**Who needs it**
- A maker of ready-to-run touring cars, who renews its supply contract every year and tries rival units on its own line.
- It needs a low-profile digital servo for steering and throttle that drops into its present chassis.

**Volume and maker**
- 30,000 a year.
- We make small gears and moulded cases. Our finest gear hob is module 0.3, we have no spline hob, and our saw holds no piece shorter than 20.2 mm.

**Must fit**
- Chassis opening 41 x 20.5 mm, with room for the lead at one end.
- Four open mounting holes, 4.5 mm, on 48.6 x 10.2 mm, for rubber mounts.
- Horn: 25-tooth spline, 5.9 mm across, 4 mm long, M3 screw.
- Three-way receiver plug, 2.54 mm pitch; lead at least 240 mm outside the case.
- Supply 4.8 to 6.0 V; pulses centred on 1520 microseconds at 333 Hz.

**Targets, at 6 V and 20 °C**
- Stall torque at least 0.65 N m.
- 60 degrees in 0.065 s or less, unloaded.
- Lasting torque at least 0.18 N m.
- Supply current at most 3.5 A.
- Travel at least 80 degrees each way, with firm end stops.
- Lost motion at the horn at most 1.5 degrees.

**Size and mass**
- At most 30 mm high, without the spline.
- At most 55 g with its lead.

**Use**
- Constant small corrections, on a horn of 20 mm.
- A wheel held against a kerb for a second at full supply must do no harm.
- Dry, dusty tracks, -20 to +60 °C. No water sealing is asked for.

# The design

**What the horn asks of the case**

I size everything for the servo's own stall, which comes out below at 0.73 N m. On a 20 mm horn that is 0.728 / 0.020 = 36 N sideways at the top of the spline. The opening leaves a case about 40 x 20 mm, so width and length are as scarce as height.

**Motor upright, gears above it**

I choose a bought coreless motor, 15 mm across and 12 mm long. Its winding has no iron to accelerate, which suits constant corrections. Standing, it takes 12 mm of height. Lying down it would take 15 mm, use up nearly all the spare height, and need a right-angle mesh. It stands at the end away from the output.

**How much reduction**

The motor runs free at 32,500 rpm and gives 1.7 mN m per ampere. At 6 V, with 1.7 ohms in the winding and 0.2 in bridge and lead, it draws 6 / 1.9 = 3.16 A at stall and gives 5.4 mN m. I assume a gear efficiency of 0.72. The torque target then needs a ratio of at least 168, and the speed target, before any run-up, allows at most 211. I take 188.3.

Three stages would save a gear. But if the last stage gives 2.8, the first two must give about 7.7 each even for a ratio of 168. A 10-tooth pinion of module 0.3, our finest, would then need a 77-tooth wheel, 23 mm across, in a 20.2 mm case. So there are four stages: 10/50, 11/49 and 15/45 in module 0.3, and 11/31 in module 0.5.

**Four stages on two pins**

Set out in a row, the centres add up to 9 + 9 + 9 + 10.5 = 37.5 mm, which leaves no room for the motor's radius. Instead the first and third gears share a centre pin, and the second gear turns above the motor on the motor's own axis. A moulded bridge spans the motor pinion and carries the short pin. The second wheel is a bell that stands over this bridge with 0.3 mm of room all round. Motor and output are then 19.5 mm apart.

**Teeth, pins and their margin**

At stall the last mesh carries 0.73 / 0.00775 = 94 N along the pitch circle, or 100 N in all. Over a 3.2 mm face in module 0.5, with a form factor of about 0.35, the teeth bend at roughly 170 MPa. Flank pressure decides: I estimate 800 MPa at stall, and 7075 aluminium starts to yield at about 840. Steel would bear knocks better but weigh 2.8 times as much. I take nickel-plated 7075 for the loaded gears. A 5% margin on an estimate doesn't show that the flanks hold: if a full calculation doesn't either, the last stage needs a wider face, for which height is left. The motor pinion and first wheel are brass.

All wheels and pinions are turned and hobbed. Pinions are shifted outward against undercut, and their wheels inward by as much, so the centres stay standard. Each gear pinion's teeth run on as a turned-down stub, which keys into its wheel's broached bore. The teeth carry the torque; a 0.01 mm press only centres.

The pins are hardened steel, 1.5 mm across. The two meshes of the third gear bend the centre pin with about 300 N mm; over 0.33 mm³ that is 0.9 GPa, which steel of 60 HRC bears. Brass bushes spread the pin loads into the plastic.

**Output shaft and end stops**

Wheel, journal and spline are one piece of 7075, so no joint lies between tooth and horn. With no spline hob, we mill the 25 V grooves one by one.

The bearings' middles are 7.65 mm apart. With horn push and tooth force in the worst direction for each, the upper one carries about 94 N and the lower about 100 N. The upper is 6 x 10 x 2.5 mm, in the cover. The lower is 5 x 8 x 2 mm, inside the gear and on a boss of the deck. A 6 mm boss would run into the first wheel; the 5 mm one clears it by 0.3 mm. For so small a bearing 100 N is close to the usual static rating, so this has to be confirmed with the supplier.

A steel pin in the gear, 5.6 mm from the axis, meets posts in the cover at 95 degrees each way. Stall puts 0.73 / 0.0056 = 130 N on a post, or 46 MPa over 1.5 x 1.9 mm.

**Position sensing with little side load**

The potentiometer sits under the deck on the output axis and its shaft turns with the output, so the servo knows its angle at switch-on. It has 220 degrees against the 190 between stops. A small acetal Oldham coupler takes up misalignment of 0.15 mm each way. It is pinched 0.01 mm across each pair of flats, to leave no play in the reading.

**A metal waist for the heat**

At its rated 0.9 A the winding makes 0.9² x 1.7 = 1.4 W. An all-plastic case would trap this. The middle of the case is therefore an anodised 6063 band whose cradle surrounds most of the can with 0.05 mm of room, over 8 mm of its length. An extrusion gives the cradle and the four screw channels. The band is 8.1 mm high over its spigots, but our saw needs a 20.2 mm slug, so more than half becomes chips.

Top cover, gear deck and bottom cover are moulded in PA6-GF30, which pays at 30,000 a year. The deck is 1 mm thick over the motor and 2 mm under the output boss. Four 2 x 20 mm screws come from below and form 7.3 mm of thread in the top cover. Its skirt stays 0.1 mm off the band, so the screws always clamp the deck.

**Board and lead**

The board lies flat in the bottom cover, notched round the motor. A flat three-core lead leaves through a rubber grommet, squeezed between band and bottom cover. No wire crosses a moving joint. The potentiometer's wires are 25 mm long and lie folded, so they can be soldered with the board turned out.

**Order of assembly and service**

1. Press pinions, bushes, bearings and stop pin into their pieces. The coupler goes into the output gear before the bearing, since its 5.1 mm length would not pass the 5 mm bore.
2. Screw the potentiometer under the deck.
3. Slide the first gear under the bridge from the side and drop in the centre pin.
4. Bring the motor up from below and fix its two screws from above, while they can still be reached.
5. Add the output gear, short pin, second gear and third gear, then grease.
6. Lower the top cover, then slide on the band.
7. Solder and fold in the board, seat the grommet, fit the bottom cover and drive the screws.

For service, the board turns out once the motor's two wires are unsoldered.

**Check against the brief**

- Opening: met, 40.4 x 20.2 mm below the ears. The rubber boot stands 6.1 mm out, in the room for the lead.
- Holes, spline and plug: met, with four open 4.5 mm holes on 48.6 x 10.2 mm, 25 teeth 5.9 mm across and 4 mm long with an M3 thread, and three ways at 2.54 mm.
- Height: met, 26.4 mm with the collar.
- Mass: met, 48 g with lead and grease.
- Stall torque: 0.73 N m by calculation. This rests on the assumed gear efficiency of 0.72, which may not fall below about 0.64; to be tested.
- Speed: 1,036 degrees a second by calculation, or 0.058 s for 60 degrees once the motor is up to speed. The run-up from rest adds to this and is to be tested. With about 1.2 g of winding at a radius of 6 mm, turning at 3,400 rad/s, it costs some 0.0012 x 0.006² x 3,400 / 0.0054 = 0.027 s, so from rest the target is missed, at about 0.085 s. Before release we need a motor, with a ratio to suit it, that does 60 degrees from rest in 0.065 s, still reaches the stall and lasting torque asked for, and stays within 3.5 A.
- Lasting torque: 0.21 N m calculated at 0.9 A; heating is to be tested.
- Current: 3.16 A at stall, within the limit if the assumed resistances hold. This is just over the plug's 3 A rating, so it may last only a moment. A sudden reversal at full speed adds the motor's own 5.8 V and could draw (6 + 5.8) / 1.9 = 6.2 A. That misses the target and exceeds the bridge's 5 A, so the current limit described under the kerb stall must work in both directions; to be tested.
- Travel: met, 95 degrees each way. The bending of the stop posts in a stall is still to be worked out; a run into them at full speed is to be tested.
- Lost motion: the last mesh alone gives 0.06 / 7.75 rad = 0.44 degrees. I estimate 0.8 in all after plating; to be tested.
- Lead: met, about 280 mm in all, of which 7 mm lies inside the case.
- Supply and signal: at 4.8 V the stall torque falls to 0.58 N m. The firmware is separate work, and pulse response is to be tested with it.
- Kerb stall: to be tested. At -20 °C the winding falls to about 1.43 ohms. Left alone, the current would rise to 6 / 1.63 = 3.7 A and the flanks would reach about 860 MPa, just over yield. The board must therefore measure the motor's current across a shunt of 10 milliohms in the motor's line, and the firmware hold it to 3.2 A, the same as in a stall at 20 °C, which would keep the flanks at about 800 MPa. Neither shunt nor limit is in the design yet. There is no clutch, so the cold stall is tested first, and we must ask the buyer whether the steering has a servo saver against knocks.
- Constant corrections: life not shown. Wear of flanks, brushes and potentiometer track needs an endurance run, for which the buyer has yet to name the hours.
- Dust and temperature: to be tested. Spigots, grommet and a shielded upper bearing are there to keep dust out.
- Volume: moulding and hobbing suit 30,000 a year. The machine time for the band and for 750,000 spline grooves a year has yet to be worked out.

The weak spots are the flanks under a knock, their wear if the servo runs long above its lasting torque, and the moulded pin and bearing seats, which must lie within 0.02 mm. If first mouldings don't hold this, the seats must be moulded with stock to spare and machined to size. The motor and ratio that the speed target needs are not yet in the model, and the current limit must be set anew for them.

design.py (build123d, millimetres) builds the pieces and their assembly, and ends with product, the parts list, where each made piece names the folder of its shop programs. Its other words: bodies: what moves as one, the first standing still; joins: how the copies of a body hold; joints: a tree, each at 0 in the pose drawn; stops: copies that meet at the end of a range; couples: gears, screws, belts and cables; cables: drawn only; order: each copy with the way it comes from, and how far; show: about six seconds of the product at work; yearly: how many are made in a year; spec: the ratings, loads, sizes and flows of such a product; drives: what moves each axis. Part 1 of 2:

FILE: design.py
"""Low-profile digital RC servo: coreless motor, four spur stages (188 : 1), potentiometer feedback.

The case lies along y, with the output and the lead at +y. Case pieces share the product's origin;
gears and bought parts are built on their own axis.
"""
from math import acos, cos, pi, radians, sin, tan

from build123d import *


# ---- Case ----
BODY_L, BODY_W, BODY_H = 40.3, 20.2, 26.1
CORNER_R = 1.3
Z_LOWER_SEAM, Z_UPPER_SEAM = 4.1, 11.2  # the band shows between these
Z_SHOULDER, Z_STEP = 24.4, 25.2
EDGE_R = 0.25
DRAFT = 0.5
RIM_WALL, SIDE_WALL, ROOF_WALL, FLOOR_WALL, RIB_WALL = 0.85, 1.3, 1.0, 1.0, 0.8
SEAM_PLAY, DECK_PLAY = 0.1, 0.05  # a side: covers on the band's spigots, and the deck in the top cover
DECK_INSET = RIM_WALL + DECK_PLAY
Z_SKIRT = Z_UPPER_SEAM + 0.1  # the skirt stays off the band, so that the screws always clamp the deck

# Raised top
RAISED_W = 18.4
Y_STEP_END, Y_RAMP_FOOT, Y_RAMP_TOP, Y_ROUND_END = -19.3, -15.3, -13.6, 10.6
BEVEL_W, BEVEL_H = 0.75, 0.6
COLLAR_D, COLLAR_H, COLLAR_BORE = 10, 0.3, 6.2
LABEL_L, LABEL_W, LABEL_R, LABEL_T, Y_LABEL = 15.6, 15, 1, 0.3, -4.5
LABEL_RECESS = 0.1

# Ears: standard servo mounting, four open holes on 48.6 x 10.2
EAR_SPAN, EAR_W, EAR_R = 54.6, 19, 1
Z_EAR, EAR_T = 16.8, 2.4
MOUNT_L, MOUNT_W, MOUNT_D, MOUNT_SLOT = 48.6, 10.2, 4.5, 3.2
EAR_RIB_L, EAR_RIB_W, EAR_RIB_H = 4.5, 1.6, 0.8

# Corners and case screws
CORNER_PAD = 4.2  # side of the square that each screw takes up
NOTCH_H, FOOT_BEVEL = 1.4, 0.7
SCREW_INSET = 2.2
SCREW_X, SCREW_Y = BODY_W / 2 - SCREW_INSET, BODY_L / 2 - SCREW_INSET
CASE_SCREW = dict(d=2, length=20, head_d=3.4, head_h=1.1)
SCREW_CLEAR, SCREW_PILOT = 2.2, 1.7

# Band
BAND_WALL, SPIGOT_H = 1.7, 0.5
BAND_CHAMFER = 0.2
SPIGOT_INSET = RIM_WALL + SEAM_PLAY
Z_BAND_FOOT, Z_BAND_TOP = Z_LOWER_SEAM - SPIGOT_H, Z_UPPER_SEAM + SPIGOT_H
CRADLE_D, CRADLE_WALL, CRADLE_MOUTH, CRADLE_WEB = 15.1, BAND_WALL, 9, 11
CHANNEL_SLIT = 1.4

# ---- Gear train: module, pinion teeth, wheel teeth, wheel's face, profile shift, backlash ----
# Pin seats and bearing seats lie within 0.02 of their places. The backlash is that of the teeth as cut, and leaves room for this and for the plating.
PRESSURE_ANGLE, PINION_BACKLASH = 20, 0.01
STAGES = [
    dict(module=0.3, pinion=10, wheel=50, face=0.8, shift=0.4, backlash=0.06),  # motor to first gear
    dict(module=0.3, pinion=11, wheel=49, face=1.2, shift=0.4, backlash=0.05),  # first to second
    dict(module=0.3, pinion=15, wheel=45, face=1.9, shift=0.3, backlash=0.04),  # second to third
    dict(module=0.5, pinion=11, wheel=31, face=3.2, shift=0.4, backlash=0.06),  # third to output
]
PINIONS = [dict(module=s["module"], teeth=s["pinion"], shift=s["shift"], backlash=PINION_BACKLASH) for s in STAGES]
WHEELS = [dict(module=s["module"], teeth=s["wheel"], shift=-s["shift"], backlash=round(s["backlash"] - PINION_BACKLASH, 2)) for s in STAGES]
FACES = [s["face"] for s in STAGES]
RATIOS = [s["wheel"] / s["pinion"] for s in STAGES]
CENTRES = [s["module"] * (s["pinion"] + s["wheel"]) / 2 for s in STAGES]
Y_OUTPUT = 11
Y_CENTRE_PIN = Y_OUTPUT - CENTRES[3]
Y_MOTOR = Y_CENTRE_PIN - CENTRES[0]  # the second gear turns over the motor, on the same axis

# Levels of the gear room, from the deck up
Z_DECK, DECK_T, DECK_PAD_T = 13.1, 1.0, 2.0  # thin over the motor, thick under the output's boss
Z_DECK_TOP = Z_DECK + DECK_T
END_FLOAT = 0.15  # in all, of the gears on each pin and of the output
GEAR_GAP, WALL_GAP = 0.4, 0.3  # between the faces of gears that overlap, and from a gear to the case
BUSH_PROUD, PIP_H, PIP_D = 0.15, 0.1, 2.6  # a bush stands over its boss and a pinion's pip over its wheel, so that only these rub
CENTRE_PLAY, SHORT_PLAY = END_FLOAT / 3, END_FLOAT / 2  # the float as drawn, shared among the rubbing faces on each pin
Z_DECK_THRUST = Z_DECK_TOP + BUSH_PROUD  # face of the bush
Z_FIRST_WHEEL = Z_DECK_THRUST + CENTRE_PLAY + PIP_H
Z_SECOND_WHEEL = Z_FIRST_WHEEL + FACES[0] + GEAR_GAP
Z_THIRD_PINION = Z_SECOND_WHEEL + FACES[1] + GEAR_GAP
Z_FIRST_PINION_TOP = Z_THIRD_PINION - CENTRE_PLAY
Z_THIRD_WHEEL = Z_THIRD_PINION + FACES[3] + GEAR_GAP
Z_SECOND_PINION = Z_THIRD_WHEEL - GEAR_GAP
Z_COVER_THRUST = Z_THIRD_WHEEL + FACES[2] + PIP_H + CENTRE_PLAY  # faces of the bushes
Z_BOSSES = Z_COVER_THRUST + BUSH_PROUD  # underside of the bosses in the top cover

# Pins, bushes, and the seats of the wheels
PIN_D, CENTRE_PIN_L, SHORT_PIN_L, STOP_PIN_L = 1.5, 12, 8, 6
RUNNING_BORE = 1.53  # 1.52 once plated
PIN_SLIP_BORE, PIN_PRESS_BORE = 1.51, 1.49
MOTOR_PINION_BORE = 1.48  # H7, pressed on the motor's shaft, which is g5, 1.494 to 1.498
BUSH_D, BUSH_L, BUSH_TIGHT, BUSH_BOSS_D, BUSH_MOUTH = 3, 1.7, 0.03, 4.7, 0.3
PIN_RELIEF_D, PIN_RELIEF_H = 1.8, 0.5  # over the bushes in the cover: no pin bottoms
# A pinion's teeth run on, turned down, as a stub that keys into its wheel's broached bore: the teeth carry the torque, and the press only centres it
STUB_DS, WHEEL_BORES = [3.7, 4.8, 6], [3.2, 4.3, 5.2]
STUB_TIGHT, STUB_FLANK_PLAY = 0.01, 0.01  # on the diameter; the plating fills the play on the flanks
LEAD_IN = 0.1
MOTOR_PINION_L = 1.4
BELL_D, BELL_BORE = 8.4, 6.5

# Bridge over the motor pinion
BRIDGE_D = 5.9
Z_MOTOR_PINION = Z_FIRST_WHEEL + (FACES[0] - MOTOR_PINION_L) / 2
Z_BRIDGE_ROOF = Z_MOTOR_PINION + MOTOR_PINION_L + WALL_GAP
Z_SHORT_PIN = Z_BRIDGE_ROOF + RIB_WALL
Z_BRIDGE_THRUST = Z_SHORT_PIN + BUSH_L
Z_BELL_ROOF = Z_BRIDGE_THRUST + SHORT_PLAY + PIP_H
BELL_DEPTH = Z_BELL_ROOF - Z_SECOND_WHEEL

# ---- Output ----
# 25-tooth hobby servo spline, 5.9 across with V grooves of 90 degrees, and an M3 thread for the horn screw
SPLINE_D, SPLINE_ROOT_D, SPLINE_TEETH, SPLINE_L, SPLINE_CHAMFER = 5.9, 5.2, 25, 4, 0.5
SPLINE_DEPTH = (SPLINE_D - SPLINE_ROOT_D) / 2  # the grooves run out over the same length, inside the collar
Z_SPLINE_TOP = 30.4
HORN_THREAD, HORN_PITCH, HORN_TAP_DRILL, HORN_COUNTERSINK = 3, 0.5, 2.5, 3.9
HORN_THREAD_L, HORN_DRILL_L = 5, 6.2
UPPER_BEARING = dict(bore=6, outside=10, width=2.5)  # MR106ZZ in the narrow width
LOWER_BEARING = dict(bore=5, outside=8, width=2)  # MR85
LOWER_SEAT_D = LOWER_BEARING["outside"] - 0.01  # N7: its outer ring turns with the gear
JOURNAL_D = UPPER_BEARING["bore"] - 0.005  # h6, a push fit
# The fixed rings sit all round on moulded seats, lightly pressed
UPPER_SEAT_D, LOWER_BOSS_D = UPPER_BEARING["outside"] - 0.02, LOWER_BEARING["bore"] + 0.01
Z_UPPER_BEARING = Z_BOSSES
Z_OUTPUT = Z_SECOND_WHEEL  # underside of the output gear and of its lower bearing, at the bottom of their float
OUTPUT_HUB_D, OUTPUT_SHOULDER_D = 13.8, 6.5
LOWER_RELIEF_D, UPPER_RELIEF_D, RELIEF_H = 6.8, 8.4, 0.15  # keep the seats off the other ring
BEARING_BOSS_D, RING_SEAT_D = 11.8, 5.9
STOP_RADIUS, STOP_ANGLE = 5.6, 95
STOP_POST_FROM, STOP_POST_T, STOP_BUTTRESS_W, STOP_BUTTRESS_L, STOP_CUP_D, STOP_CUP_DEPTH = 5.1, 1.7, 1.6, 3.6, 1.6, 0.5
# Oldham coupler: it slides lengthwise in the gear's slot, and the potentiometer's blade slides crosswise in it
COUPLER_L, COUPLER_W, COUPLER_H, COUPLER_R = 5.4, 4.5, 1.5, 1.1
COUPLER_TIGHT, COUPLER_TRAVEL, COUPLER_GAP = 0.01, 0.15, 0.2  # across each pair of flats, against lost motion; each way; above and below
Z_COUPLER = Z_OUTPUT + LOWER_BEARING["width"] + COUPLER_GAP

# ---- Coreless motor, potentiometer and board ----
MOTOR_D, MOTOR_L, MOTOR_SHAFT_D = 15, 12, 1.5
MOTOR_FRONT_D, MOTOR_FRONT_L, MOTOR_NOSE_D, MOTOR_NOSE_L = 13, 1.5, 4.2, 0.8
MOTOR_HOLES, MOTOR_HOLE_DEPTH, MOTOR_CAP_L = 9.6, 2.5, 1.4
MOTOR_TAG_X, MOTOR_TAG_Y, MOTOR_TAG_L = 2.8, 6.4, 1.5
MAGNET_D, MAGNET_FROM, MAGNET_TO, AIR_GAP, WINDING_T = 11.4, 2.4, 8.7, 0.25, 0.6  # depths from the front face
COMMUTATOR_D, COMMUTATOR_L, BRUSH_ROOM_D = 2.6, 1.6, 6
UNIT_PLAY = 0.02  # a side, between the fixed and the moving part of a bought unit
MOTOR_SCREW = dict(d=1.6, length=3, head_d=2.8, head_h=0.8)
MOTOR_SCREW_CLEAR = 1.8
NOSE_SEAT_D = MOTOR_NOSE_D + 0.01  # a push fit in the deck: it sets the centres of the first stage
PILOT_PLAY, MOTOR_RECESS = 0.05, 0.2  # a side, at the potentiometer's bush; in the floor under the motor
VOLTS, MOTOR_OHMS, BRIDGE_AND_LEAD_OHMS = 6, 1.7, 0.2
MOTOR_NM_PER_A, MOTOR_RATED_A, MOTOR_RPM, GEAR_EFFICIENCY = 0.0017, 0.9, 32500, 0.72  # teeth, pins and coupler in synthetic PTFE grease, NLGI 1
POT_W, POT_L, POT_H, POT_LUG_T, POT_LUG_W, POT_HOLES = 9, 10, 4, 0.8, 3.4, 12.8
POT_BUSH_D, POT_BUSH_L, POT_SHAFT_D, POT_BLADE_T = 3.2, 2.5, 2.5, 1.5
POT_TAG_PITCH, POT_TAG_Y, POT_TAG_L = 2.5, 4.6, 0.8
POT_SCREW = dict(d=1.7, length=5, head_d=3, head_h=0.9)
POT_SCREW_CLEAR, POT_SCREW_PILOT = 1.9, 1.45
Z_POT = Z_DECK_TOP - DECK_PAD_T
Z_POT_LUGS = Z_POT - POT_H
PAD_W, PAD_L, PAD_R, PAD_T = 8.4, 8, 1, 0.2
BOARD_T, BOARD_W, BOARD_GAP, BOARD_PLAY = 0.8, 18.2, 0.2, 0.15
Z_BOARD = Z_BAND_FOOT - BOARD_PLAY - BOARD_T
Y_BOARD_START, Y_BOARD_END = -3, 17.3
LEDGE_W, LEDGE_L = 1.2, 1.6
LEAD_PAD_PITCH, Y_LEAD_PADS = 1.7, 14.3
MOTOR_PAD_X, Y_MOTOR_PADS = 3.6, 1.9
POT_PAD_PITCH, Y_POT_PADS = 1.5, 2

# ---- Lead ----
CORE_D = 1.5  # 22 AWG
MOTOR_WIRE_D, POT_WIRE_D = 1.0, 0.6
POT_WIRE_BEND, Y_POT_WIRE_FOLD, POT_WIRE_SHIFT = 1.9, 13, 3.1  # the potentiometer's wires are 25 long, and lie folded under it
Z_LEAD = Z_BOARD + BOARD_T + CORE_D / 2
GROMMET_NECK_W, GROMMET_NECK_H = 5.8, 3.4
GROMMET_NOTCH_H, GROMMET_SLOT_H = 3, 1.4  # the case squeezes the neck, and the slot the lead
GROMMET_FLANGE_W, GROMMET_FLANGE_H, GROMMET_FLANGE_T = 7.6, 5, 1
GROMMET_BOOT_W, GROMMET_BOOT_H, GROMMET_BOOT_L = 6.2, 3.8, 5.1
PLUG_W, PLUG_H, PLUG_L, PLUG_PITCH = 7.9, 2.7, 14, 2.54  # JR receiver plug
Y_LEAD_SAG, Z_LEAD_SAG = 38, 2.2
COIL_R, COIL_PITCH, COIL_TURNS, Y_COIL = 10, 5, 2.5, 84  # the rest of the 280 mm lies coiled
X_PLUG, Y_PLUG = 33, 52

ON_BASE = (Align.CENTER, Align.CENTER, Align.MIN)
HANGING = (Align.CENTER, Align.CENTER, Align.MAX)


# ---- Sketches ----
def polar(radius, angle):
    return radius * cos(angle), radius * sin(angle)


def tip_diameter(module, teeth, shift, **_):
    return module * (teeth + 2 + 2 * shift)


def gear_outline(module, teeth, shift, backlash):
    """Involute spur teeth, one of them on +x. Each flank is an arc through three points of the involute, and the root is rounded."""
    pressure = radians(PRESSURE_ANGLE)
    base = module * teeth / 2 * cos(pressure)
    tip = tip_diameter(module, teeth, shift) / 2
    root = tip - 2.25 * module
    heel = root + 0.25 * module
    foot = max(base, heel)
    thickness = module * (pi / 2 + 2 * shift * tan(pressure)) - backlash

    def half_tooth(radius):
        local = acos(min(base / radius, 1))
        return thickness / (module * teeth) + tan(pressure) - pressure - tan(local) + local

    flank = [(r, half_tooth(r)) for r in (foot, (foot + tip) / 2, tip)]
    pitch, foot_angle, tip_angle = 2 * pi / teeth, flank[0][1], flank[-1][1]
    with BuildLine() as tooth:
        for side in (-1, 1):
            ThreePointArc(*[polar(r, side * half) for r, half in flank])
            if foot > heel:
                Line(polar(heel, side * foot_angle), polar(foot, side * foot_angle))
        ThreePointArc(polar(tip, -tip_angle), polar(tip, 0), polar(tip, tip_angle))
        ThreePointArc(polar(heel, foot_angle), polar(root, pitch / 2), polar(heel, pitch - foot_angle))
    with BuildSketch() as outline:
        make_face([edge.rotate(Axis.Z, k * 360 / teeth) for k in range(teeth) for edge in tooth.edges()])
    return outline.sketch


def seat_outline(stage):
    """A wheel's broached bore: the stub of the next stage's pinion, with its gaps filled up to the drilled hole."""
    teeth = gear_outline(**{**PINIONS[stage + 1], "backlash": PINION_BACKLASH - STUB_FLANK_PLAY})
    with BuildSketch() as seat:
        add(teeth)
        Circle((STUB_DS[stage] - STUB_TIGHT) / 2, mode=Mode.INTERSECT)
        Circle(WHEEL_BORES[stage] / 2)
    return seat.sketch


def case_outline(inset=0.0, longer=0.0):
    with BuildSketch() as outline:
        RectangleRounded(BODY_W - 2 * inset, BODY_L + longer - 2 * inset, max(CORNER_R - inset, 0.4))
    return outline.sketch


def corner_pads(side=CORNER_PAD):
    """The four squares that the case screws take up, each rounded about its screw and running out past the case."""
    with BuildSketch() as pads:
        with GridLocations(BODY_W, BODY_L, 2, 2):
            RectangleRounded(2 * side, 2 * side, side - SCREW_INSET)
    return pads.sketch


def screw_places():
    return GridLocations(2 * SCREW_X, 2 * SCREW_Y, 2, 2)


def raised_outline(inset=0.0):
    """Plan of the raised top: square at the motor end, round at the output."""
    half = RAISED_W / 2 - inset
    with BuildSketch() as outline:
        with BuildLine():
            Polyline((-half, Y_ROUND_END), (-half, Y_STEP_END + inset), (half, Y_STEP_END + inset), (half, Y_ROUND_END))
            ThreePointArc((half, Y_ROUND_END), (0, Y_ROUND_END + half), (-half, Y_ROUND_END))
        make_face()
    return outline.sketch


def band_profile(cradle_d=CRADLE_D):
    """Section of the band's extrusion: thin walls, four open screw channels, and the motor's cradle."""
    with BuildSketch() as room:
        add(case_outline(BAND_WALL))
        add(corner_pads(), mode=Mode.SUBTRACT)
        with Locations((0, Y_MOTOR)):
            Circle(CRADLE_D / 2 + CRADLE_WALL, mode=Mode.SUBTRACT)
            Rectangle(BODY_W, CRADLE_WEB, mode=Mode.SUBTRACT)
            Circle(cradle_d / 2)
            Rectangle(CRADLE_MOUTH, CRADLE_D / 2 + CRADLE_WALL + LEAD_IN, align=(Align.CENTER, Align.MAX))
        for sx in (-1, 1):
            for sy in (-1, 1):
                with Locations((sx * SCREW_X, sy * SCREW_Y)):
                    Circle(SCREW_CLEAR / 2)
                    Rectangle(SCREW_INSET, CHANNEL_SLIT, rotation=180 + sy * (90 - 45 * sx), align=(Align.MIN, Align.CENTER))
    with BuildSketch() as profile:
        add(case_outline())
        add(room.sketch, mode=Mode.SUBTRACT)
    return profile.sketch


def board_outline():
    with BuildSketch() as outline:
        with Locations((0, Y_BOARD_START)):
            Rectangle(BOARD_W, Y_BOARD_END - Y_BOARD_START, align=(Align.CENTER, Align.MIN))
        add(corner_pads(CORNER_PAD + BOARD_GAP), mode=Mode.SUBTRACT)
        with Locations((0, Y_MOTOR)):
            Circle(MOTOR_D / 2 + 2 * BOARD_GAP, mode=Mode.SUBTRACT)
    return outline.sketch


# ---- Case ----
def raised_top(inset=0.0):
    """The raised top with its bevel, ramp and low step; with an inset, the room under it."""
    base, top, step = Z_SHOULDER - inset, BODY_H - inset, Z_STEP - inset
    with BuildPart() as raised:
        with BuildSketch(Plane.XY.offset(base)):
            add(raised_outline(inset))
        extrude(amount=top - base)
        roof = raised.faces().sort_by(Axis.Z)[-1]
        chamfer(roof.edges().sort_by(Axis.Y)[1:], BEVEL_W * (1 - inset / 2), BEVEL_H * (1 - inset / 2), reference=roof)
        with BuildSketch(Plane.YZ):
            Polygon((-BODY_L, step), (Y_RAMP_FOOT + inset / 2, step), (Y_RAMP_TOP + inset / 2, top), (-BODY_L, top), align=None)
        extrude(amount=BODY_W, both=True, mode=Mode.SUBTRACT)
        if not inset:
            fillet(raised.edges().filter_by(Axis.Z).group_by(Axis.Y)[0], 2 * EDGE_R)
            low_step = raised.faces().filter_by(Axis.Z).sort_by(Axis.Z)[1]
            fillet(low_step.edges().sort_by(Axis.Y)[:-1], EDGE_R)
    return raised.part


def ears():
    """Both mounting ears as one plate, with their open holes and ribs."""
    with BuildPart() as plate:
        with BuildSketch(Plane.XY.offset(Z_EAR)) as plan:
            RectangleRounded(EAR_W, EAR_SPAN, EAR_R)
            with GridLocations(MOUNT_W, MOUNT_L, 2, 2):
                Circle(MOUNT_D / 2, mode=Mode.SUBTRACT)
            with GridLocations(MOUNT_W, EAR_SPAN, 2, 2):
                Rectangle(MOUNT_SLOT, EAR_SPAN - MOUNT_L, mode=Mode.SUBTRACT)
            mouths = [v for v in plan.vertices() if abs(v.Y) > MOUNT_L / 2 and abs(v.X) < (MOUNT_W + MOUNT_D) / 2]
            fillet(mouths, 1.5 * EDGE_R)
        extrude(amount=EAR_T)
        fillet(plate.edges().group_by(Axis.Z)[-1], EDGE_R)
        with BuildSketch(Plane.XY.offset(Z_EAR + EAR_T)):
            RectangleRounded(EAR_RIB_W, BODY_L + 2 * EAR_RIB_L, 2 * EDGE_R)
        extrude(amount=EAR_RIB_H)
        fillet(plate.edges().group_by(Axis.Z)[-1], 1.5 * EDGE_R)
    return plate.part


def gear_room():
    """The hollow of the top cover, less its bosses, ribs and stop posts."""
    ceiling = BODY_H - ROOF_WALL
    with BuildPart() as room:
        with BuildSketch(Plane.XY.offset(Z_SKIRT)):
            add(case_outline(RIM_WALL))
        extrude(amount=Z_DECK_TOP - Z_SKIRT, taper=DRAFT)
        # Above the deck the walls thicken and bear on its edge; the end wall stays thin for the output gear
        with BuildSketch(Plane.XY.offset(Z_DECK_TOP)):
            with Locations((0, (SIDE_WALL - DECK_INSET) / 2)):
                add(case_outline(SIDE_WALL, longer=SIDE_WALL - DECK_INSET))
        extrude(amount=Z_SHOULDER - ROOF_WALL - Z_DECK_TOP, taper=DRAFT)
        fillet(room.edges().group_by(Axis.Z)[-1], EDGE_R)
        add(raised_top(ROOF_WALL))
        # Screw bosses, which hold the deck down
        with BuildSketch(Plane.XY.offset(Z_DECK_TOP)):
            add(corner_pads(CORNER_PAD - 0.2))
        extrude(amount=ceiling - Z_DECK_TOP, taper=-DRAFT, mode=Mode.SUBTRACT)
        with Locations((0, 0, Z_DECK_TOP)):
            with screw_places():
                depth = Z_SHOULDER - ROOF_WALL - 2 * LEAD_IN - Z_DECK_TOP
                narrowing = depth * tan(radians(DRAFT))
                Cone((SCREW_PILOT + narrowing) / 2, (SCREW_PILOT - narrowing) / 2, depth, align=ON_BASE)
        # Bosses for the bearing and the two bushes, tied by a rib
        with BuildSketch(Plane.XY.offset(Z_BOSSES)):
            with Locations((0, Y_OUTPUT)):
                Circle(BEARING_BOSS_D / 2)
            with Locations((0, Y_CENTRE_PIN), (0, Y_MOTOR)):
                Circle(BUSH_BOSS_D / 2)
            with Locations((0, Y_MOTOR)):
                Rectangle(RIB_WALL, Y_OUTPUT - Y_MOTOR, align=(Align.CENTER, Align.MIN))
        extrude(amount=ceiling - Z_BOSSES, mode=Mode.SUBTRACT)
        # Stop posts: at each end of the travel the stop pin lies in a cup, with a buttress behind it
        with BuildSketch(Plane.XY.offset(Z_THIRD_WHEEL)):
            with Locations(Location((0, Y_OUTPUT), 90 - STOP_ANGLE)):
                with Locations((STOP_POST_FROM, STOP_CUP_DEPTH - PIN_D / 2)):
                    Rectangle(BODY_W / 4, STOP_POST_T, align=(Align.MIN, Align.MAX))
                    Rectangle(STOP_BUTTRESS_W, STOP_BUTTRESS_L, align=(Align.MIN, Align.MAX))
                with Locations((STOP_RADIUS, (STOP_CUP_D - PIN_D) / 2)):
                    Circle(STOP_CUP_D / 2, mode=Mode.SUBTRACT)
            mirror(about=Plane.YZ)
        extrude(amount=ceiling - Z_THIRD_WHEEL, mode=Mode.SUBTRACT)
        with Locations((0, Y_CENTRE_PIN, Z_BOSSES), (0, Y_MOTOR, Z_BOSSES)):
            Cylinder(BUSH_D / 2, BUSH_L - BUSH_PROUD, align=ON_BASE)
            Cone(BUSH_D / 2 + 2 * LEAD_IN, BUSH_D / 2, 2 * LEAD_IN, align=ON_BASE)
            Cylinder(PIN_RELIEF_D / 2, BUSH_L - BUSH_PROUD + PIN_RELIEF_H, align=ON_BASE)
        seat, depth = UPPER_SEAT_D / 2, UPPER_BEARING["width"]
        with Locations((0, Y_OUTPUT, Z_UPPER_BEARING)):
            Cylinder(seat, depth, align=ON_BASE)
            Cone(seat + 2 * LEAD_IN, seat, 3 * LEAD_IN, align=ON_BASE)
            Cylinder(UPPER_RELIEF_D / 2, depth + RELIEF_H, align=ON_BASE)
    return room.part


def make_top_cover():
    lean = (Z_EAR - Z_SKIRT) * tan(radians(DRAFT))
    with BuildPart() as cover:
        with BuildSketch(Plane.XY.offset(Z_SKIRT)):
            add(case_outline(longer=4 * lean))
        extrude(amount=Z_SHOULDER - Z_SKIRT, taper=DRAFT)
        fillet(cover.edges().group_by(Axis.Z)[-1], EDGE_R)
        # Under the ears the end walls belong to the core, and lean the other way
        with BuildSketch(Plane.YZ):
            for end in (-1, 1):
                y = BODY_L / 2
                Polygon((end * y, Z_SKIRT), (end * (y + 1), Z_SKIRT), (end * (y + 2 * lean), 2 * Z_EAR - Z_SKIRT), align=None)
        extrude(amount=BODY_W, both=True, mode=Mode.SUBTRACT)
        add(raised_top())
        add(ears())
        with Locations((0, Y_OUTPUT, BODY_H)):
            Cylinder(COLLAR_D / 2, COLLAR_H, align=ON_BASE)
        fillet(cover.edges().group_by(Axis.Z)[-1], EDGE_R)
        with BuildSketch(Plane.XY.offset(BODY_H)):
            with Locations((0, Y_LABEL)):
                RectangleRounded(LABEL_W + 2 * LABEL_RECESS, LABEL_L + 2 * LABEL_RECESS, LABEL_R + LABEL_RECESS)
        extrude(amount=-LABEL_RECESS, mode=Mode.SUBTRACT)
        add(gear_room(), mode=Mode.SUBTRACT)
        with Locations((0, Y_OUTPUT, Z_BOSSES)):
            Cylinder(COLLAR_BORE / 2, Z_SPLINE_TOP - Z_BOSSES, align=ON_BASE, mode=Mode.SUBTRACT)
    return cover.part


def make_band():
    with BuildPart() as band:
        with BuildSketch(Plane.XY.offset(Z_BAND_FOOT)):
            add(band_profile())
        extrude(amount=Z_BAND_TOP - Z_BAND_FOOT)
        # Both ends are milled back round a spigot, which locates the cover
        with BuildSketch(Plane.XY.offset(Z_BAND_FOOT), Plane.XY.offset(Z_UPPER_SEAM)):
            Rectangle(BODY_W, BODY_L)
            add(case_outline(SPIGOT_INSET), mode=Mode.SUBTRACT)
            add(corner_pads(CORNER_PAD + SEAM_PLAY))
        extrude(amount=SPIGOT_H, mode=Mode.SUBTRACT)
        for seam in (Z_LOWER_SEAM, Z_UPPER_SEAM):
            chamfer(band.faces().filter_by_position(Axis.Z, seam - LEAD_IN, seam + LEAD_IN).face().outer_wire().edges(), BAND_CHAMFER)
        with Locations((0, BODY_L / 2, Z_LEAD)):
            Box(GROMMET_NECK_W, 2 * BAND_WALL + 1, GROMMET_NOTCH_H, mode=Mode.SUBTRACT)
    return band.part


def make_bottom_cover():
    with BuildPart() as tray:  # the hollow
        with BuildSketch(Plane.XY.offset(Z_LOWER_SEAM)):
            add(case_outline(RIM_WALL))
        extrude(amount=FLOOR_WALL - Z_LOWER_SEAM, taper=DRAFT)
        chamfer(tray.edges().group_by(Axis.Z)[0], FOOT_BEVEL / 2)
        # Corner bosses; their lower steps and two side ledges carry the board
        with BuildSketch():
            add(corner_pads())
        extrude(amount=Z_LOWER_SEAM, mode=Mode.SUBTRACT)
        with BuildSketch():
            add(corner_pads(CORNER_PAD + FLOOR_WALL))
            with Locations((0, Y_BOARD_START + LEDGE_L / 2)):
                with GridLocations(BODY_W, 0, 2, 1):
                    Rectangle(2 * (RIM_WALL + LEDGE_W), LEDGE_L)
        extrude(amount=Z_BOARD, mode=Mode.SUBTRACT)
        # Saddle under the grommet's neck
        with Locations((0, BODY_L / 2, 0)):
            Box(GROMMET_NECK_W, 2 * BAND_WALL, Z_LEAD - GROMMET_NOTCH_H / 2, align=ON_BASE, mode=Mode.SUBTRACT)
        with Locations((0, Y_MOTOR, FLOOR_WALL)):
            Cylinder(MOTOR_D / 2 + BOARD_GAP, MOTOR_RECESS, align=HANGING)
    with BuildPart() as cover:
        with BuildSketch(Plane.XY.offset(Z_LOWER_SEAM)):
            add(case_outline())
        extrude(amount=-Z_LOWER_SEAM, taper=DRAFT)
        chamfer(cover.edges().group_by(Axis.Z)[0], FOOT_BEVEL)
        with BuildSketch():
            add(corner_pads())
        extrude(amount=NOTCH_H, mode=Mode.SUBTRACT)
        add(tray.part, mode=Mode.SUBTRACT)
        with screw_places():
            Cylinder(SCREW_CLEAR / 2, Z_LOWER_SEAM, align=ON_BASE, mode=Mode.SUBTRACT)
        with Locations((0, BODY_L / 2, Z_LEAD)):
            Box(GROMMET_NECK_W, 2 * BAND_WALL, GROMMET_NOTCH_H, mode=Mode.SUBTRACT)
    return cover.part


def bridge_window():
    """What the bridge gives up to the first wheel: the part of its circle that lies within the wheel's reach."""
    reach = Y_CENTRE_PIN - tip_diameter(**WHEELS[0]) / 2 - WALL_GAP
    with BuildSketch() as window:
        with Locations((0, Y_MOTOR)):
            Circle(BRIDGE_D / 2)
        with Locations((0, reach)):
            Rectangle(BRIDGE_D, BRIDGE_D, align=(Align.CENTER, Align.MIN), mode=Mode.INTERSECT)
    return window.sketch


def make_gear_deck():
    """Floor of the gear room: carries motor, potentiometer, both pins and the lower bearing."""
    with BuildPart() as deck:
        with BuildSketch(Plane.XY.offset(Z_BAND_TOP)):
            add(case_outline(DECK_INSET))
        extrude(amount=Z_DECK_TOP - Z_BAND_TOP)
        with BuildSketch(Plane.XY.offset(Z_BAND_TOP)):
            add(case_outline(DECK_INSET + SIDE_WALL))
            add(corner_pads(), mode=Mode.SUBTRACT)
            with Locations((0, Y_CENTRE_PIN)):
                Circle(BUSH_BOSS_D / 2, mode=Mode.SUBTRACT)
        extrude(amount=Z_DECK - Z_BAND_TOP, mode=Mode.SUBTRACT)
        # Pad that takes the bending of the output's boss
        with BuildSketch(Plane.XY.offset(Z_POT)):
            with Locations((0, Y_CENTRE_PIN)):
                Rectangle(BODY_W, BODY_L, align=(Align.CENTER, Align.MIN))
            add(case_outline(DECK_INSET), mode=Mode.INTERSECT)
        extrude(amount=Z_DECK - Z_POT)
        # Corner feet stand on the band, between the ends of its spigots
        with BuildSketch(Plane.XY.offset(Z_UPPER_SEAM)):
            add(corner_pads())
            add(case_outline(DECK_INSET), mode=Mode.INTERSECT)
        extrude(amount=SPIGOT_H)
        # The screws pass through open corners: a closed hole would leave a skin outside
        with BuildSketch(Plane.XY.offset(Z_UPPER_SEAM)):
            add(corner_pads(SCREW_INSET + SCREW_CLEAR / 2))
        extrude(amount=Z_DECK_TOP - Z_UPPER_SEAM, mode=Mode.SUBTRACT)
        # Bridge over the motor pinion, with the boss of the short pin's bush
        with Locations((0, Y_MOTOR, Z_DECK_TOP)):
            Cylinder(BRIDGE_D / 2, Z_SHORT_PIN - Z_DECK_TOP, align=ON_BASE)
            Cylinder(BUSH_BOSS_D / 2, Z_BRIDGE_THRUST - BUSH_PROUD - Z_DECK_TOP, align=ON_BASE)
        with BuildSketch(Plane.XY.offset(Z_DECK)):
            add(bridge_window())
            with Locations((0, Y_MOTOR)):
                Circle(NOSE_SEAT_D / 2)
        extrude(amount=Z_BRIDGE_ROOF - Z_DECK, mode=Mode.SUBTRACT)
        with Locations((0, Y_MOTOR, Z_DECK)):
            Cone(NOSE_SEAT_D / 2 + 2 * LEAD_IN, NOSE_SEAT_D / 2, 3 * LEAD_IN, align=ON_BASE, mode=Mode.SUBTRACT)
            with GridLocations(MOTOR_HOLES, 0, 2, 1):
                Cylinder(MOTOR_SCREW_CLEAR / 2, DECK_T, align=ON_BASE, mode=Mode.SUBTRACT)
        with Locations((0, Y_CENTRE_PIN, Z_DECK_TOP), (0, Y_MOTOR, Z_BRIDGE_THRUST - BUSH_PROUD)):
            Cylinder(BUSH_D / 2, BUSH_L - BUSH_PROUD, align=HANGING, mode=Mode.SUBTRACT)
            Cone(BUSH_D / 2, BUSH_D / 2 + 2 * LEAD_IN, 2 * LEAD_IN, align=HANGING, mode=Mode.SUBTRACT)
        # Output boss: three feet carry the lower bearing's inner ring and leave the first wheel its room
        boss = Z_OUTPUT + LOWER_BEARING["width"] - Z_DECK_TOP
        with Locations((0, Y_OUTPUT, Z_DECK_TOP)):
            Cylinder(LOWER_BOSS_D / 2, boss, align=ON_BASE)
            with PolarLocations(0, 3, angular_range=270):
                Box(RING_SEAT_D / 2, 2 * RIB_WALL, Z_OUTPUT - Z_DECK_TOP, align=(Align.MIN, Align.CENTER, Align.MIN))
        with Locations((0, Y_OUTPUT, Z_POT)):
            Cylinder(POT_BUSH_D / 2 + PILOT_PLAY, Z_COUPLER - Z_POT, align=ON_BASE, mode=Mode.SUBTRACT)
        boss_top = deck.faces().filter_by(Axis.Z).filter_by_position(Axis.Y, Y_CENTRE_PIN + BUSH_D, BODY_L).sort_by(Axis.Z)[-1]
        chamfer(boss_top.outer_wire().edges(), 3 * LEAD_IN)
        # Posts for the potentiometer's lugs
        with Locations((0, Y_OUTPUT, Z_POT_LUGS + POT_LUG_T)):
            with GridLocations(POT_HOLES, 0, 2, 1):
                post = POT_H - POT_LUG_T
                Cone(POT_LUG_W / 2 - post * tan(radians(DRAFT)), POT_LUG_W / 2, post, align=ON_BASE)
                Cylinder(POT_SCREW_PILOT / 2, post + DECK_PAD_T, align=ON_BASE, mode=Mode.SUBTRACT)
    return deck.part


def make_label():
    with BuildPart() as label:
        with BuildSketch():
            RectangleRounded(LABEL_W, LABEL_L, LABEL_R)
        extrude(amount=LABEL_T)
    return label.part


def make_grommet():
    """Strain relief for the flat lead; its origin is on the lead's axis, in the outer face of the case."""
    with BuildPart() as grommet:
        with BuildSketch(Plane.XZ.offset(BAND_WALL), Plane.XZ.offset(-GROMMET_FLANGE_T)):
            RectangleRounded(GROMMET_FLANGE_W, GROMMET_FLANGE_H, 2 * EDGE_R)
        extrude(amount=GROMMET_FLANGE_T)
        with BuildSketch(Plane.XZ):
            Rectangle(GROMMET_NECK_W, GROMMET_NECK_H)
        extrude(amount=BAND_WALL)
        with BuildSketch(Plane.XZ.offset(-GROMMET_FLANGE_T)):
            RectangleRounded(GROMMET_BOOT_W, GROMMET_BOOT_H, 2 * EDGE_R)
        extrude(amount=-GROMMET_BOOT_L, taper=2 * DRAFT)
        with BuildSketch(Plane.XZ):
            SlotOverall(3 * CORE_D, GROMMET_SLOT_H)
        extrude(amount=2 * GROMMET_BOOT_L, both=True, mode=Mode.SUBTRACT)
    return grommet.part


# ---- Gears ----
def pinion_profile(gear, length, stub_d=0.0, stub_l=0.0, **_):
    """The turned blank as (diameter, z), from the top down: pip, stub, and the full teeth from length to z = 0."""
    tip, end = tip_diameter(**gear), length + stub_l
    stub = [(PIP_D, end + PIP_H), (PIP_D, end), (stub_d - 4 * LEAD_IN, end), (stub_d, end - 2 * LEAD_IN), (stub_d, length)] if stub_d else []
    return [*stub, (tip, length), (tip, 0)]


def pinion(gear, length, bore, stub_d=0.0, stub_l=0.0):
    teeth, top = gear_outline(**gear), length + stub_l + PIP_H if stub_d else length
    with BuildPart() as piece:
        extrude(teeth, amount=top)
        if stub_d:
            with BuildSketch(Plane.XZ):
                stub = [(d / 2, z) for d, z in pinion_profile(gear, length, stub_d, stub_l)[:-2]]
                Polygon(*stub, (stub_d, length), (stub_d, top), align=None)
            revolve(axis=Axis.Z, mode=Mode.SUBTRACT)
            Cone(bore / 2 + LEAD_IN, bore / 2, LEAD_IN, align=ON_BASE, mode=Mode.SUBTRACT)
        with Locations((0, 0, top)):
            CounterSinkHole(bore / 2, bore / 2 + LEAD_IN, counter_sink_angle=90)
    return piece.part


MOTOR_PINION = dict(gear=PINIONS[0], length=MOTOR_PINION_L, bore=MOTOR_PINION_BORE)
FIRST_PINION = dict(gear=PINIONS[1], length=Z_FIRST_PINION_TOP - Z_FIRST_WHEEL - FACES[0], bore=RUNNING_BORE, stub_d=STUB_DS[0], stub_l=FACES[0])
SECOND_PINION = dict(gear=PINIONS[2], length=Z_COVER_THRUST - SHORT_PLAY - Z_SECOND_PINION, bore=RUNNING_BORE, stub_d=STUB_DS[1], stub_l=Z_SECOND_PINION - Z_BELL_ROOF)
THIRD_PINION = dict(gear=PINIONS[3], length=Z_THIRD_WHEEL - Z_THIRD_PINION, bore=RUNNING_BORE, stub_d=STUB_DS[2], stub_l=FACES[2])


def make_motor_pinion():
    return pinion(**MOTOR_PINION)


def make_first_pinion():
    return pinion(**FIRST_PINION)


def make_second_pinion():
    return pinion(**SECOND_PINION)


def make_third_pinion():
    return pinion(**THIRD_PINION)


def plain_wheel(stage):
    teeth, seat = gear_outline(**WHEELS[stage]), seat_outline(stage)
    with BuildPart() as wheel:
        extrude(teeth, amount=FACES[stage])
        with Locations((0, 0, FACES[stage])):
            CounterSinkHole(WHEEL_BORES[stage] / 2, WHEEL_BORES[stage] / 2 + LEAD_IN, counter_sink_angle=90)
        extrude(seat, amount=FACES[stage], mode=Mode.SUBTRACT)
    return wheel.part


def make_first_wheel():
    return plain_wheel(0)


def make_third_wheel():
    return plain_wheel(2)


BELL_H = Z_SECOND_PINION - Z_SECOND_WHEEL


def make_second_wheel():
    """A bell that stands over the deck's bridge, with its teeth round the rim."""
    teeth, seat = gear_outline(**WHEELS[1]), seat_outline(1)
    with BuildPart() as wheel:
        extrude(teeth, amount=FACES[1])
        Cylinder(BELL_D / 2, BELL_H, align=ON_BASE)
        chamfer(wheel.edges().group_by(Axis.Z)[-1], 3 * LEAD_IN)
        Cylinder(BELL_BORE / 2, BELL_DEPTH, align=ON_BASE, mode=Mode.SUBTRACT)
        with Locations((0, 0, BELL_H)):
            CounterSinkHole(WHEEL_BORES[1] / 2, WHEEL_BORES[1] / 2 + LEAD_IN, counter_sink_angle=90)
        extrude(seat, amount=BELL_H, mode=Mode.SUBTRACT)
    return wheel.part


# Heights on the output gear, from its underside
OUTPUT_H = Z_SPLINE_TOP - Z_OUTPUT
OUTPUT_TEETH_FROM = Z_THIRD_PINION - Z_OUTPUT
OUTPUT_TEETH_TO = OUTPUT_TEETH_FROM + FACES[3]
OUTPUT_SHOULDER = Z_UPPER_BEARING - END_FLOAT - Z_OUTPUT
OUTPUT_SLOT_TO = Z_COUPLER + COUPLER_H + COUPLER_GAP - Z_OUTPUT
SPLINE_FROM = OUTPUT_H - SPLINE_L
JOURNAL_TO = SPLINE_FROM - SPLINE_DEPTH
# The turned shaft as (diameter, z), from the top down: spline, journal, and the upper bearing's shoulder
OUTPUT_SHAFT = [(SPLINE_D - 2 * SPLINE_CHAMFER, OUTPUT_H), (SPLINE_D, OUTPUT_H - SPLINE_CHAMFER), (SPLINE_D, JOURNAL_TO), (JOURNAL_D, JOURNAL_TO - LEAD_IN),
                (JOURNAL_D, OUTPUT_SHOULDER), (OUTPUT_SHOULDER_D, OUTPUT_SHOULDER), (OUTPUT_SHOULDER_D, OUTPUT_TEETH_TO)]


def make_output_gear():
    """Wheel, journal and spline in one piece. The smooth journal reaches up into the cover's collar."""
    teeth = gear_outline(**WHEELS[3])
    hub, crest, root = OUTPUT_HUB_D / 2, SPLINE_D / 2, SPLINE_ROOT_D / 2
    with BuildPart() as gear:
        with BuildSketch(Plane.XZ):
            Polygon((0, OUTPUT_H), *[(d / 2, z) for d, z in OUTPUT_SHAFT], (hub, OUTPUT_TEETH_TO), (hub, 0), (0, 0), align=None)
        revolve(axis=Axis.Z)
        with BuildSketch(Plane.XY.offset(OUTPUT_TEETH_FROM)):
            add(teeth)
        extrude(amount=FACES[3])
        # Spline: 25 V grooves, and the cone on which they run out
        with BuildSketch(Plane.XY.offset(JOURNAL_TO)):
            with PolarLocations(0, SPLINE_TEETH):
                Polygon((root, 0), (crest, -SPLINE_DEPTH), (crest, SPLINE_DEPTH), align=None)
        extrude(amount=OUTPUT_H - JOURNAL_TO, mode=Mode.SUBTRACT)
        with Locations((0, 0, JOURNAL_TO)):
            Cone(crest, root - LEAD_IN, SPLINE_DEPTH + LEAD_IN, align=ON_BASE)
        # Thread for the horn screw, and its tapping hole
        drill = HORN_TAP_DRILL / 2
        with Locations((0, 0, OUTPUT_H)):
            CounterSinkHole(HORN_THREAD / 2, HORN_COUNTERSINK / 2, HORN_THREAD_L, counter_sink_angle=90)
        with Locations((0, 0, OUTPUT_H - HORN_DRILL_L)):
            Cylinder(drill, HORN_DRILL_L, align=ON_BASE, mode=Mode.SUBTRACT)
            Cone(0, drill, drill * tan(radians(20)), align=HANGING, mode=Mode.SUBTRACT)
        # Underside: bearing seat, relief, the coupler's slot, and the stop pin's hole
        seat = LOWER_SEAT_D / 2
        Cylinder(seat, LOWER_BEARING["width"], align=ON_BASE, mode=Mode.SUBTRACT)
        Cone(seat + 2 * LEAD_IN, seat, 2 * LEAD_IN, align=ON_BASE, mode=Mode.SUBTRACT)
        Cylinder(LOWER_RELIEF_D / 2, LOWER_BEARING["width"] + RELIEF_H, align=ON_BASE, mode=Mode.SUBTRACT)
        with BuildSketch():
            RectangleRounded(COUPLER_L, COUPLER_W, COUPLER_R)
        extrude(amount=OUTPUT_SLOT_TO, mode=Mode.SUBTRACT)
        with Locations((STOP_RADIUS, 0, 0)):
            Cylinder(PIN_PRESS_BORE / 2, OUTPUT_TEETH_TO, align=ON_BASE, mode=Mode.SUBTRACT)
    return gear.part


def make_pin_bush():
    """The chamfered end at z = 0 goes into the seat; the pin enters the countersunk end. A fine straight knurl holds it; it is drawn smooth"""
    with BuildPart() as bush:
        Cylinder((BUSH_D + BUSH_TIGHT) / 2, BUSH_L, align=ON_BASE)
        chamfer(bush.edges().group_by(Axis.Z)[0], 2 * LEAD_IN)
        with Locations((0, 0, BUSH_L)):
            CounterSinkHole(PIN_SLIP_BORE / 2, PIN_SLIP_BORE / 2 + BUSH_MOUTH, counter_sink_angle=90)
    return bush.part


def make_coupler():
    """Its outer flats run along x and its slot along y."""
    with BuildPart() as coupler:
        with BuildSketch():
            RectangleRounded(COUPLER_L - 2 * COUPLER_TRAVEL, COUPLER_W + COUPLER_TIGHT, COUPLER_R)
        extrude(amount=COUPLER_H)
        chamfer(coupler.edges().group_by(Axis.Z)[-1], 2 * LEAD_IN)
        with BuildSketch():
            RectangleRounded(POT_BLADE_T - COUPLER_TIGHT, POT_SHAFT_D + 2 * COUPLER_TRAVEL, 3 * LEAD_IN)
        extrude(amount=COUPLER_H, mode=Mode.SUBTRACT)
        chamfer(coupler.faces().sort_by(Axis.Z)[0].inner_wires()[0].edges(), 2 * LEAD_IN)
    return coupler.part


# ---- Electrics ----
def make_control_board():
    with BuildPart() as board:
        with BuildSketch():
            add(board_outline())
        extrude(amount=BOARD_T)
    return board.part


def make_insulating_pad():
    with BuildPart() as pad:
        with BuildSketch():
            RectangleRounded(PAD_W, PAD_L, PAD_R)
        extrude(amount=PAD_T)
    return pad.part


# ---- Bought parts ----
def make_motor_stator():
    """Can, front plate, tubular magnet and brush cap; the front face lies on z = 0."""
    can, front, cap = MOTOR_D / 2, MOTOR_FRONT_D / 2, MOTOR_CAP_L - MOTOR_L
    bore, magnet, brushes = MOTOR_SHAFT_D / 2 + UNIT_PLAY, MAGNET_D / 2, BRUSH_ROOM_D / 2
    can_bore, floor = magnet + WINDING_T + 2 * AIR_GAP, -MAGNET_TO - WINDING_T - 2 * AIR_GAP
    with BuildPart() as stator:
        with BuildSketch(Plane.XZ):
            Polygon((bore, MOTOR_NOSE_L), (MOTOR_NOSE_D / 2, MOTOR_NOSE_L), (MOTOR_NOSE_D / 2, 0), (front, 0), (front, -MOTOR_FRONT_L),
                    (can - EDGE_R, -MOTOR_FRONT_L), (can, -MOTOR_FRONT_L - EDGE_R), (can, cap), (can_bore, cap), (can_bore, -MOTOR_L), (bore, -MOTOR_L),
                    (bore, floor - COMMUTATOR_L), (brushes, floor - COMMUTATOR_L), (brushes, floor), (can_bore, floor), (can_bore, -MAGNET_FROM),
                    (magnet, -MAGNET_FROM), (magnet, -MAGNET_TO), (bore, -MAGNET_TO), align=None)
        revolve(axis=Axis.Z)
        with GridLocations(MOTOR_HOLES, 0, 2, 1):
            Cylinder(MOTOR_SCREW["d"] / 2, MOTOR_HOLE_DEPTH, align=HANGING, mode=Mode.SUBTRACT)
        with Locations((0, MOTOR_TAG_Y - MOTOR_TAG_L, -MOTOR_L)):
            Box(MOTOR_D, can, MOTOR_CAP_L, align=(Align.CENTER, Align.MIN, Align.MIN), mode=Mode.SUBTRACT)
        with Locations((0, MOTOR_TAG_Y, cap - MOTOR_CAP_L / 2)):
            with GridLocations(2 * MOTOR_TAG_X, 0, 2, 1):
                Box(1.2, MOTOR_TAG_L, 0.3, align=(Align.CENTER, Align.MAX, Align.CENTER))
    return stator.part


def make_motor_rotor():
    """Shaft, commutator and the cup of the coreless winding. The shaft ends flush with the cap, where it is supported while the pinion is pressed on."""
    shaft, tip = MOTOR_SHAFT_D / 2, Z_MOTOR_PINION + MOTOR_PINION_L - Z_DECK
    inside, outside = MAGNET_D / 2 + AIR_GAP, MAGNET_D / 2 + AIR_GAP + WINDING_T
    rim, disc = -MAGNET_FROM - AIR_GAP, -MAGNET_TO - AIR_GAP
    commutator, back = COMMUTATOR_D / 2, disc - WINDING_T
    with BuildPart() as rotor:
        with BuildSketch(Plane.XZ):
            Polygon((0, tip), (shaft - LEAD_IN, tip), (shaft, tip - LEAD_IN), (shaft, disc), (inside, disc), (inside, rim), (outside, rim),
                    (outside, back), (commutator, back), (commutator, back - COMMUTATOR_L), (shaft, back - COMMUTATOR_L), (shaft, -MOTOR_L), (0, -MOTOR_L), align=None)
        revolve(axis=Axis.Z)
    return rotor.part


def make_potentiometer_body():
    """Its front face lies on z = 0; two lugs at the back take the screws, three tags point down."""
    with BuildPart() as body:
        with BuildSketch():
            RectangleRounded(POT_W, POT_L, 1)
        extrude(amount=-POT_H)
        with BuildSketch(Plane.XY.offset(-POT_H)):
            SlotCenterToCenter(POT_HOLES, POT_LUG_W)
            with GridLocations(POT_HOLES, 0, 2, 1):
                Circle(POT_SCREW_CLEAR / 2, mode=Mode.SUBTRACT)
        extrude(amount=POT_LUG_T)
        Cylinder(POT_BUSH_D / 2, POT_BUSH_L, align=ON_BASE)
        with Locations((0, -POT_TAG_Y, -POT_H)):
            with GridLocations(POT_TAG_PITCH, 0, 3, 1):
                Box(0.8, 0.3, POT_TAG_L, align=HANGING)
        with Locations((0, 0, 1 - POT_H)):
            Cylinder(POT_SHAFT_D / 2 + UNIT_PLAY, POT_H + POT_BUSH_L, align=ON_BASE, mode=Mode.SUBTRACT)
    return body.part


def make_potentiometer_shaft():
    """It ends in a blade, whose two flats run along y."""
    shoulder = Z_COUPLER - COUPLER_GAP - Z_POT
    with BuildPart() as shaft:
        with Locations((0, 0, shoulder)):
            Cylinder(POT_SHAFT_D / 2, shoulder + POT_H - 1, align=HANGING)
        with BuildSketch(Plane.XY.offset(shoulder)):
            Circle(POT_SHAFT_D / 2)
            Rectangle(POT_BLADE_T, 2 * POT_SHAFT_D, mode=Mode.INTERSECT)
        extrude(amount=COUPLER_H + COUPLER_GAP / 2)
        chamfer(shaft.edges().group_by(Axis.Z)[-1], 2 * LEAD_IN)
    return shaft.part


def make_inner_ring(bore, outside, width):
    with BuildPart() as ring:
        Cylinder(bore / 2 + (outside - bore) / 8 + 0.1, width, align=ON_BASE)
        Cylinder(bore / 2, width, align=ON_BASE, mode=Mode.SUBTRACT)
    return ring.part


def make_outer_ring(bore, outside, width):
    """Balls, cage and shields are one body with the ring"""
    section = (outside - bore) / 8
    with BuildPart() as ring:
        Cylinder(outside / 2, width, align=ON_BASE)
        chamfer(ring.edges().filter_by(GeomType.CIRCLE), LEAD_IN)
        with Locations((0, 0, 0), (0, 0, width)):
            Cylinder(outside / 2 - section - 0.1, 0.3, mode=Mode.SUBTRACT)
        Cylinder(bore / 2 + section + 0.13, width, align=ON_BASE, mode=Mode.SUBTRACT)
    return ring.part


def make_pin(length):
    with BuildPart() as pin:
        Cylinder(PIN_D / 2, length, align=ON_BASE)
        chamfer(pin.edges().filter_by(GeomType.CIRCLE), 1.5 * LEAD_IN)
    return pin.part


def make_screw(d, length, head_d, head_h):
    """Precision screw with a low pan head and a cross recess; the head bears on z = 0."""
    with BuildPart() as screw:
        Cylinder(head_d / 2, head_h, align=ON_BASE)
        fillet(screw.edges().group_by(Axis.Z)[-1], head_h / 2)
        Cylinder(d / 2, length, align=HANGING)
        chamfer(screw.edges().group_by(Axis.Z)[0], d / 8)
        with BuildSketch(Plane.XZ, Plane.YZ):
            Polygon((-d / 2, head_h), (-d / 6, head_h / 5), (d / 6, head_h / 5), (d / 2, head_h), align=None)
        extrude(amount=d / 10, both=True, mode=Mode.SUBTRACT)
    return screw.part

def make_plug():
    """Three-way receiver plug lying on z = 0: the lead enters at y = 0, the sockets open toward -y, two bevels key it."""
    with BuildPart() as plug:
        Box(PLUG_W, PLUG_L, PLUG_H, align=(Align.CENTER, Align.MAX, Align.MIN))
        chamfer(plug.edges().filter_by(Axis.Y).group_by(Axis.Z)[-1], 0.6)
        with Locations((0, -PLUG_L, PLUG_H / 2)):
            with GridLocations(PLUG_PITCH, 0, 3, 1):
                Box(1, PLUG_L, 1, mode=Mode.SUBTRACT)
        with Locations((0, -PLUG_L / 3, PLUG_H)):
            with GridLocations(PLUG_PITCH, 0, 3, 1):
                Box(1.4, 3, 0.8, mode=Mode.SUBTRACT)  # windows of the contacts' latches
    return plug.part


# ---- Assembly ----
def on_axis(y, z, turn=0.0, flipped=False):
    """A place on the centre plane. A gear's first tooth points to +y at a turn of 90."""
    return Location((0, y, z), turn) * Rot(180 if flipped else 0, 0, 0)


if __name__ == "__main__":
    bush, case_screw = make_pin_bush(), make_screw(**CASE_SCREW)
    motor_screw, pot_screw = make_screw(**MOTOR_SCREW), make_screw(**POT_SCREW)
    assembly = Compound(children=[
        Location() * make_bottom_cover(),  # Bottom cover-1
        Location() * make_band(),  # Band-1
        Location() * make_gear_deck(),  # Gear deck-1
        Location() * make_top_cover(),  # Top cover-1
        on_axis(Y_LABEL, BODY_H - LABEL_RECESS) * make_label(),  # Label-1
        *[Location((sx * SCREW_X, sy * SCREW_Y, NOTCH_H), (180, 0, 0)) * case_screw for sx in (-1, 1) for sy in (-1, 1)],  # Case screw
        on_axis(Y_MOTOR, Z_DECK) * make_motor_stator(),  # Motor stator-1
        on_axis(Y_MOTOR, Z_DECK) * make_motor_rotor(),  # Motor rotor-1
        *[Location((sx * MOTOR_HOLES / 2, Y_MOTOR, Z_DECK_TOP)) * motor_screw for sx in (-1, 1)],  # Motor screw
        on_axis(Y_MOTOR, Z_MOTOR_PINION + MOTOR_PINION_L, 90 + 180 / PINIONS[0]["teeth"], flipped=True) * make_motor_pinion(),  # Motor pinion-1
        on_axis(Y_CENTRE_PIN, Z_FIRST_WHEEL, 90) * make_first_wheel(),  # First wheel-1
        on_axis(Y_CENTRE_PIN, Z_FIRST_PINION_TOP, 90, flipped=True) * make_first_pinion(),  # First pinion-1
        on_axis(Y_MOTOR, Z_SECOND_WHEEL, 90) * make_second_wheel(),  # Second wheel-1
        on_axis(Y_MOTOR, Z_COVER_THRUST - SHORT_PLAY, 90, flipped=True) * make_second_pinion(),  # Second pinion-1
        on_axis(Y_CENTRE_PIN, Z_THIRD_WHEEL + FACES[2], 90, flipped=True) * make_third_wheel(),  # Third wheel-1
        on_axis(Y_CENTRE_PIN, Z_THIRD_PINION, 90) * make_third_pinion(),  # Third pinion-1
        on_axis(Y_OUTPUT, Z_OUTPUT, 90) * make_output_gear(),  # Output gear-1
        on_axis(Y_OUTPUT + STOP_RADIUS, Z_BOSSES - WALL_GAP - STOP_PIN_L) * make_pin(STOP_PIN_L),  # Stop pin-1
        on_axis(Y_CENTRE_PIN, Z_DECK_THRUST - BUSH_L) * make_pin(CENTRE_PIN_L),  # Centre pin-1
        on_axis(Y_MOTOR, Z_SHORT_PIN) * make_pin(SHORT_PIN_L),  # Short pin-1
        on_axis(Y_CENTRE_PIN, Z_DECK_THRUST - BUSH_L) * bush,  # Pin bush-1
        on_axis(Y_MOTOR, Z_BRIDGE_THRUST - BUSH_L) * bush,  # Pin bush-2
        on_axis(Y_CENTRE_PIN, Z_COVER_THRUST + BUSH_L, flipped=True) * bush,  # Pin bush-3
        on_axis(Y_MOTOR, Z_COVER_THRUST + BUSH_L, flipped=True) * bush,  # Pin bush-4
        on_axis(Y_OUTPUT, Z_OUTPUT) * make_inner_ring(**LOWER_BEARING),  # Lower bearing inner ring-1
        on_axis(Y_OUTPUT, Z_OUTPUT) * make_outer_ring(**LOWER_BEARING),  # Lower bearing outer ring-1
        on_axis(Y_OUTPUT, Z_UPPER_BEARING) * make_inner_ring(**UPPER_BEARING),  # Upper bearing inner ring-1
        on_axis(Y_OUTPUT, Z_UPPER_BEARING) * make_outer_ring(**UPPER_BEARING),  # Upper bearing outer ring-1
        on_axis(Y_OUTPUT, Z_COUPLER, 90) * make_coupler(),  # Coupler-1
        on_axis(Y_OUTPUT, Z_POT) * make_potentiometer_body(),  # Potentiometer body-1
        on_axis(Y_OUTPUT, Z_POT, 90) * make_potentiometer_shaft(),  # Potentiometer shaft-1
        *[Location((sx * POT_HOLES / 2, Y_OUTPUT, Z_POT_LUGS), (180, 0, 0)) * pot_screw for sx in (-1, 1)],  # Potentiometer screw
        on_axis(Y_OUTPUT, Z_POT_LUGS - PAD_T) * make_insulating_pad(),  # Insulating pad-1
        on_axis(0, Z_BOARD) * make_control_board(),  # Control board-1
        on_axis(BODY_L / 2, Z_LEAD) * make_grommet(),  # Grommet-1
        Location((X_PLUG, Y_PLUG, 0)) * make_plug(),  # Plug-1
    ])


def lead_core(k):
    """The way of one core of the lead (k = -1, 0, 1): from its pad through the grommet, round a loose coil, to the plug."""
    x, y_case = k * CORE_D, BODY_L / 2
    way = [([k * LEAD_PAD_PITCH, Y_LEAD_PADS - 1, Z_LEAD], [0, 1, 0]), ([x, y_case - BAND_WALL - GROMMET_FLANGE_T, Z_LEAD], [0, 1, 0]),
           ([x, y_case + GROMMET_FLANGE_T + GROMMET_BOOT_L, Z_LEAD], [0, 1, 0]), ([x, Y_LEAD_SAG, Z_LEAD_SAG], [0, 1, 0])]
    for quarter in range(int(4 * COIL_TURNS) + 1):
        a = quarter * pi / 2
        way.append(([x + COIL_PITCH * quarter / 4, Y_COIL + COIL_R * sin(a), Z_LEAD + COIL_R * (1 - cos(a))], [COIL_PITCH / (2 * pi * COIL_R), cos(a), sin(a)]))
    way.append(([X_PLUG + k * PLUG_PITCH, Y_PLUG, PLUG_H / 2], [0, -1, 0]))
    return [["case", point, heading] for point, heading in way]


def pot_wire(k):
    """The way of one wire of the potentiometer (k = -1, 0, 1): from its tag back under the body, round a slanted fold, and over the board to its pad."""
    x, z_tag, z_low = k * POT_TAG_PITCH, Z_POT_LUGS - POT_TAG_L + POT_WIRE_D / 3, Z_BOARD + BOARD_T + POT_WIRE_BEND
    way = [([x, Y_OUTPUT - POT_TAG_Y, z_tag], [0, 1, 0]), ([x, Y_POT_WIRE_FOLD, z_tag], [0, 1, 0]),
           ([x + POT_WIRE_SHIFT / 2, Y_POT_WIRE_FOLD + POT_WIRE_BEND, (z_tag + z_low) / 2], [POT_WIRE_SHIFT, 0, z_low - z_tag]),
           ([x + POT_WIRE_SHIFT, Y_POT_WIRE_FOLD, z_low], [0, -1, 0]), ([k * POT_PAD_PITCH, Y_POT_PADS + POT_WIRE_BEND, z_low], [0, -1, 0]),
           ([k * POT_PAD_PITCH, Y_POT_PADS, Z_BOARD + BOARD_T], DOWN)]
    return [["case", point, heading] for point, heading in way]
